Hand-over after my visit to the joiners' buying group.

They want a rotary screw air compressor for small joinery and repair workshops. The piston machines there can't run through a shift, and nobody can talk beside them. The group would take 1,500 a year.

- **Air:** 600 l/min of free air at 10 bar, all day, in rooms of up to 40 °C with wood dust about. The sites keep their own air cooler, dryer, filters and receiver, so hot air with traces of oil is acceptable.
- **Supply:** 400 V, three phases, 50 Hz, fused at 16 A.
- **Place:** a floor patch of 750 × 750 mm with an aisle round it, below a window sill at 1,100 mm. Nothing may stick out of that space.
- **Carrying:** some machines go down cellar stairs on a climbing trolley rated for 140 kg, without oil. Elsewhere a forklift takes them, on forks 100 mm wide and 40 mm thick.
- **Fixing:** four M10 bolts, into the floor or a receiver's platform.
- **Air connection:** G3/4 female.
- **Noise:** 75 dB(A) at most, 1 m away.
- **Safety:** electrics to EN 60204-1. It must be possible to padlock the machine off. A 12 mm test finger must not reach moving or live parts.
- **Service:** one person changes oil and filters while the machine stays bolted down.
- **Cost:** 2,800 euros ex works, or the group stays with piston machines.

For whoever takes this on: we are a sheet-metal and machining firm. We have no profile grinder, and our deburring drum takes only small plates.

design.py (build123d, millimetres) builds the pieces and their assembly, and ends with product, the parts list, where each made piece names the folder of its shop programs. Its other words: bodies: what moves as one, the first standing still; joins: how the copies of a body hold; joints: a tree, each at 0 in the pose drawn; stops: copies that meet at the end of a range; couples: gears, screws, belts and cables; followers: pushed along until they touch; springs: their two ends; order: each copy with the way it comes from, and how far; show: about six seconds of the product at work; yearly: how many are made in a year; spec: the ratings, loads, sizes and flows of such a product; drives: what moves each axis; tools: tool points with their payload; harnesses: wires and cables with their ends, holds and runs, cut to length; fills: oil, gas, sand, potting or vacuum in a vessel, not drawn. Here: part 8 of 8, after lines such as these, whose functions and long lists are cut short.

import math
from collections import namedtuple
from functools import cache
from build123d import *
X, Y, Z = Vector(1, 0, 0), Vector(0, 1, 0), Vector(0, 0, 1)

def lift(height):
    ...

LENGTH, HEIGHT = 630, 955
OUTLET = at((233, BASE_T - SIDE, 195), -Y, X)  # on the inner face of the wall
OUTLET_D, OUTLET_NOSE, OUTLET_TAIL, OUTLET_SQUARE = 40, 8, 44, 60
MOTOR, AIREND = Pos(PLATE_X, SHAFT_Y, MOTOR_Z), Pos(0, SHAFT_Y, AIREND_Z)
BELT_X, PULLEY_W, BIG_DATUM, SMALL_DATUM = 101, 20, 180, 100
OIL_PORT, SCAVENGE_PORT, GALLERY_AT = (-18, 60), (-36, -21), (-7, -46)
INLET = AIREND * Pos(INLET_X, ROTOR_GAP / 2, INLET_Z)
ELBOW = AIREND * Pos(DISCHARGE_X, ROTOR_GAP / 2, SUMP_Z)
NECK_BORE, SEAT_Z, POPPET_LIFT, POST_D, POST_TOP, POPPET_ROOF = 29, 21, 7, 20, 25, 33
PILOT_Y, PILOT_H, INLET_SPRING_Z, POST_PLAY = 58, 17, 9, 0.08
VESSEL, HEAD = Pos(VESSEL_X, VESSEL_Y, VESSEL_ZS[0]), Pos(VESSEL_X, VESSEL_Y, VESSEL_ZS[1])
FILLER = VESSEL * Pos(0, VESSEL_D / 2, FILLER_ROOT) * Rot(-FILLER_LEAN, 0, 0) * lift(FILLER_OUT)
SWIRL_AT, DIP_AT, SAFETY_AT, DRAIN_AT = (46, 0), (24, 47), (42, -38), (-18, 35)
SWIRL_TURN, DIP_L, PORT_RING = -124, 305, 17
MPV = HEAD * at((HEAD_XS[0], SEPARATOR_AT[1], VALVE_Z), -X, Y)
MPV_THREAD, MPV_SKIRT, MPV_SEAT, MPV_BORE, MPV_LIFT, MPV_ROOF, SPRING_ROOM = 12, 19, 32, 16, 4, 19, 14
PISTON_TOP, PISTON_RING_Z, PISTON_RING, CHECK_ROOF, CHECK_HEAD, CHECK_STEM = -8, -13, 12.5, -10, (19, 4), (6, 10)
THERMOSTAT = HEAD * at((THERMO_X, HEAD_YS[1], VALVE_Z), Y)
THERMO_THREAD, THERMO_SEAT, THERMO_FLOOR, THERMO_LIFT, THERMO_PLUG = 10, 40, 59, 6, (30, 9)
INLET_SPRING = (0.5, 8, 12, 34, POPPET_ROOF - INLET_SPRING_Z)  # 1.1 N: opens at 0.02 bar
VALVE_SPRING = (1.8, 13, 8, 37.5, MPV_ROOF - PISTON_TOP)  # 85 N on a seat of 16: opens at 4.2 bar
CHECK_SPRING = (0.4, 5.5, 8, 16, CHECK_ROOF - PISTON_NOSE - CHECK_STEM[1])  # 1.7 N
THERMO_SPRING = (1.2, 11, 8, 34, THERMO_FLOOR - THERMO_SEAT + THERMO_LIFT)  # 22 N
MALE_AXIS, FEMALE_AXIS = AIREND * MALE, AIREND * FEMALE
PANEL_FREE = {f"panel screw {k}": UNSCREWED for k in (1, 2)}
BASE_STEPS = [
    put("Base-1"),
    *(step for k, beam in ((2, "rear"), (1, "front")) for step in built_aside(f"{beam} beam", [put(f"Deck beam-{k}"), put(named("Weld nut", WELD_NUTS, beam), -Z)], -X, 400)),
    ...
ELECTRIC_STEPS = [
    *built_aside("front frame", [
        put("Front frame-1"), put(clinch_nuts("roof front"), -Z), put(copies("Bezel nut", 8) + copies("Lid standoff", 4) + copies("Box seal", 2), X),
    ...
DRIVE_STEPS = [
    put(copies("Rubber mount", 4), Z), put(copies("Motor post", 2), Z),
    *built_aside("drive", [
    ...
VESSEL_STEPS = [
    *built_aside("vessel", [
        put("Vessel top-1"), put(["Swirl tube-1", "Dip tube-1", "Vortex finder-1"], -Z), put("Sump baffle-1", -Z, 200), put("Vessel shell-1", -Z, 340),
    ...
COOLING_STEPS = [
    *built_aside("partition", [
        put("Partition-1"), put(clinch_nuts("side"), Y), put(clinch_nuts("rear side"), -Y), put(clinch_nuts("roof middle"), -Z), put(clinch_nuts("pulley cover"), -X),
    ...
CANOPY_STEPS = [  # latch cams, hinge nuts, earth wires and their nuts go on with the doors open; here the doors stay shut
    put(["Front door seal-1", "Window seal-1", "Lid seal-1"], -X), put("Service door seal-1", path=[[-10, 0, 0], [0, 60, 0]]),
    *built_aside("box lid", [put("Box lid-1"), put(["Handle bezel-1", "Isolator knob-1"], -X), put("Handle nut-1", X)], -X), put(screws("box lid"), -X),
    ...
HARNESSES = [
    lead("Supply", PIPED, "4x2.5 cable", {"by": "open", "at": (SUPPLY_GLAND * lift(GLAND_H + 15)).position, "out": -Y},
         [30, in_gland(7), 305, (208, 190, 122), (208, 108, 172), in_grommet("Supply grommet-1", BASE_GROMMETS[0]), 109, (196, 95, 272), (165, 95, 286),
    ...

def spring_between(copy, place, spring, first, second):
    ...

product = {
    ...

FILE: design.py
    "springs": [
        spring_between("Inlet spring-1", INLET * lift(INLET_SPRING_Z), INLET_SPRING, "airend", "inlet valve"),
        spring_between("Valve spring-1", MPV * lift(PISTON_TOP), VALVE_SPRING, "pressure valve", "frame"),
        spring_between("Check spring-1", MPV * lift(CHECK_ROOF - CHECK_SPRING[-1]), CHECK_SPRING, "check valve", "pressure valve"),
        spring_between("Thermostat spring-1", THERMOSTAT * lift(-THERMO_FLOOR), THERMO_SPRING, "frame", "thermostat"),
    ],
    "drives": [{"joint": "motor", "by": ["Motor case-1", "Motor shaft-1"], "rated": 18.1, "peak": 54, "speed": 2900 * 6, "brake": False}],
    "tools": [{"on": "Outlet socket-1", "at": (OUTLET * lift(OUTLET_NOSE)).position, "payload_kg": 2}],  # the user's ball valve and hose
    "fills": [{"in": "Vessel shell-1", "of": "mineral oil", "litres": 2.5}],
    "harnesses": HARNESSES,
    "order": BASE_STEPS + ELECTRIC_STEPS + DRIVE_STEPS + VESSEL_STEPS + COOLING_STEPS + CANOPY_STEPS,
    "show": [
        {"move": {**PANEL_FREE, "front latch": -90, "service latch": 90}, "seconds": 0.4},
        {"move": {"side panel.slide": 60}, "seconds": 0.3},
        {"move": {"side panel.turn": 170, "front door": 100, "service door": 100}, "seconds": 1.1},
        {"move": {"motor": 360, "inlet valve": -POPPET_LIFT}, "seconds": 1.2},
        {"move": {"motor": 1800, "pressure valve": MPV_LIFT, "thermostat": -THERMO_LIFT}, "seconds": 3.5, "steady": True},
    ],
    "spec": {
        "size": [LENGTH, 620, HEIGHT],  # without stop button, switch handle and supply gland
        "grams": 128000,
        "volts": 400, "watts": 5500,
        "mates": [["Outlet socket-1", "G3/4 port", (OUTLET * lift(OUTLET_NOSE)).position, -Y], ["Filler neck-1", "G3/4 port", FILLER.position, Plane(FILLER).z_dir],
                  ["Motor pulley-1", "keyed hub 28", MOTOR.position, -X]],
        "loads": [{"in": "Vessel shell-1", "bar": 12}, {"on": "Airend pulley-1", "newtons": 750, "way": -Z, "at": (MALE_AXIS * lift(BELT_X)).position}],
        "flows": [
            {"of": "air", "bar": 10, "in": (ELBOW * lift(10)).position, "out": (OUTLET * lift(OUTLET_NOSE - 4)).position, "bore": 8,
             "open": {"pressure valve": MPV_LIFT}, "shut": {"pressure valve": 0}},
            {"of": "oil", "bar": 10, "in": (HEAD * Pos(*DIP_AT, -DIP_L)).position, "out": (AIREND * Pos(*OIL_PORT, GALLERY_AT[1])).position, "bore": 3},
        ],
    },
}
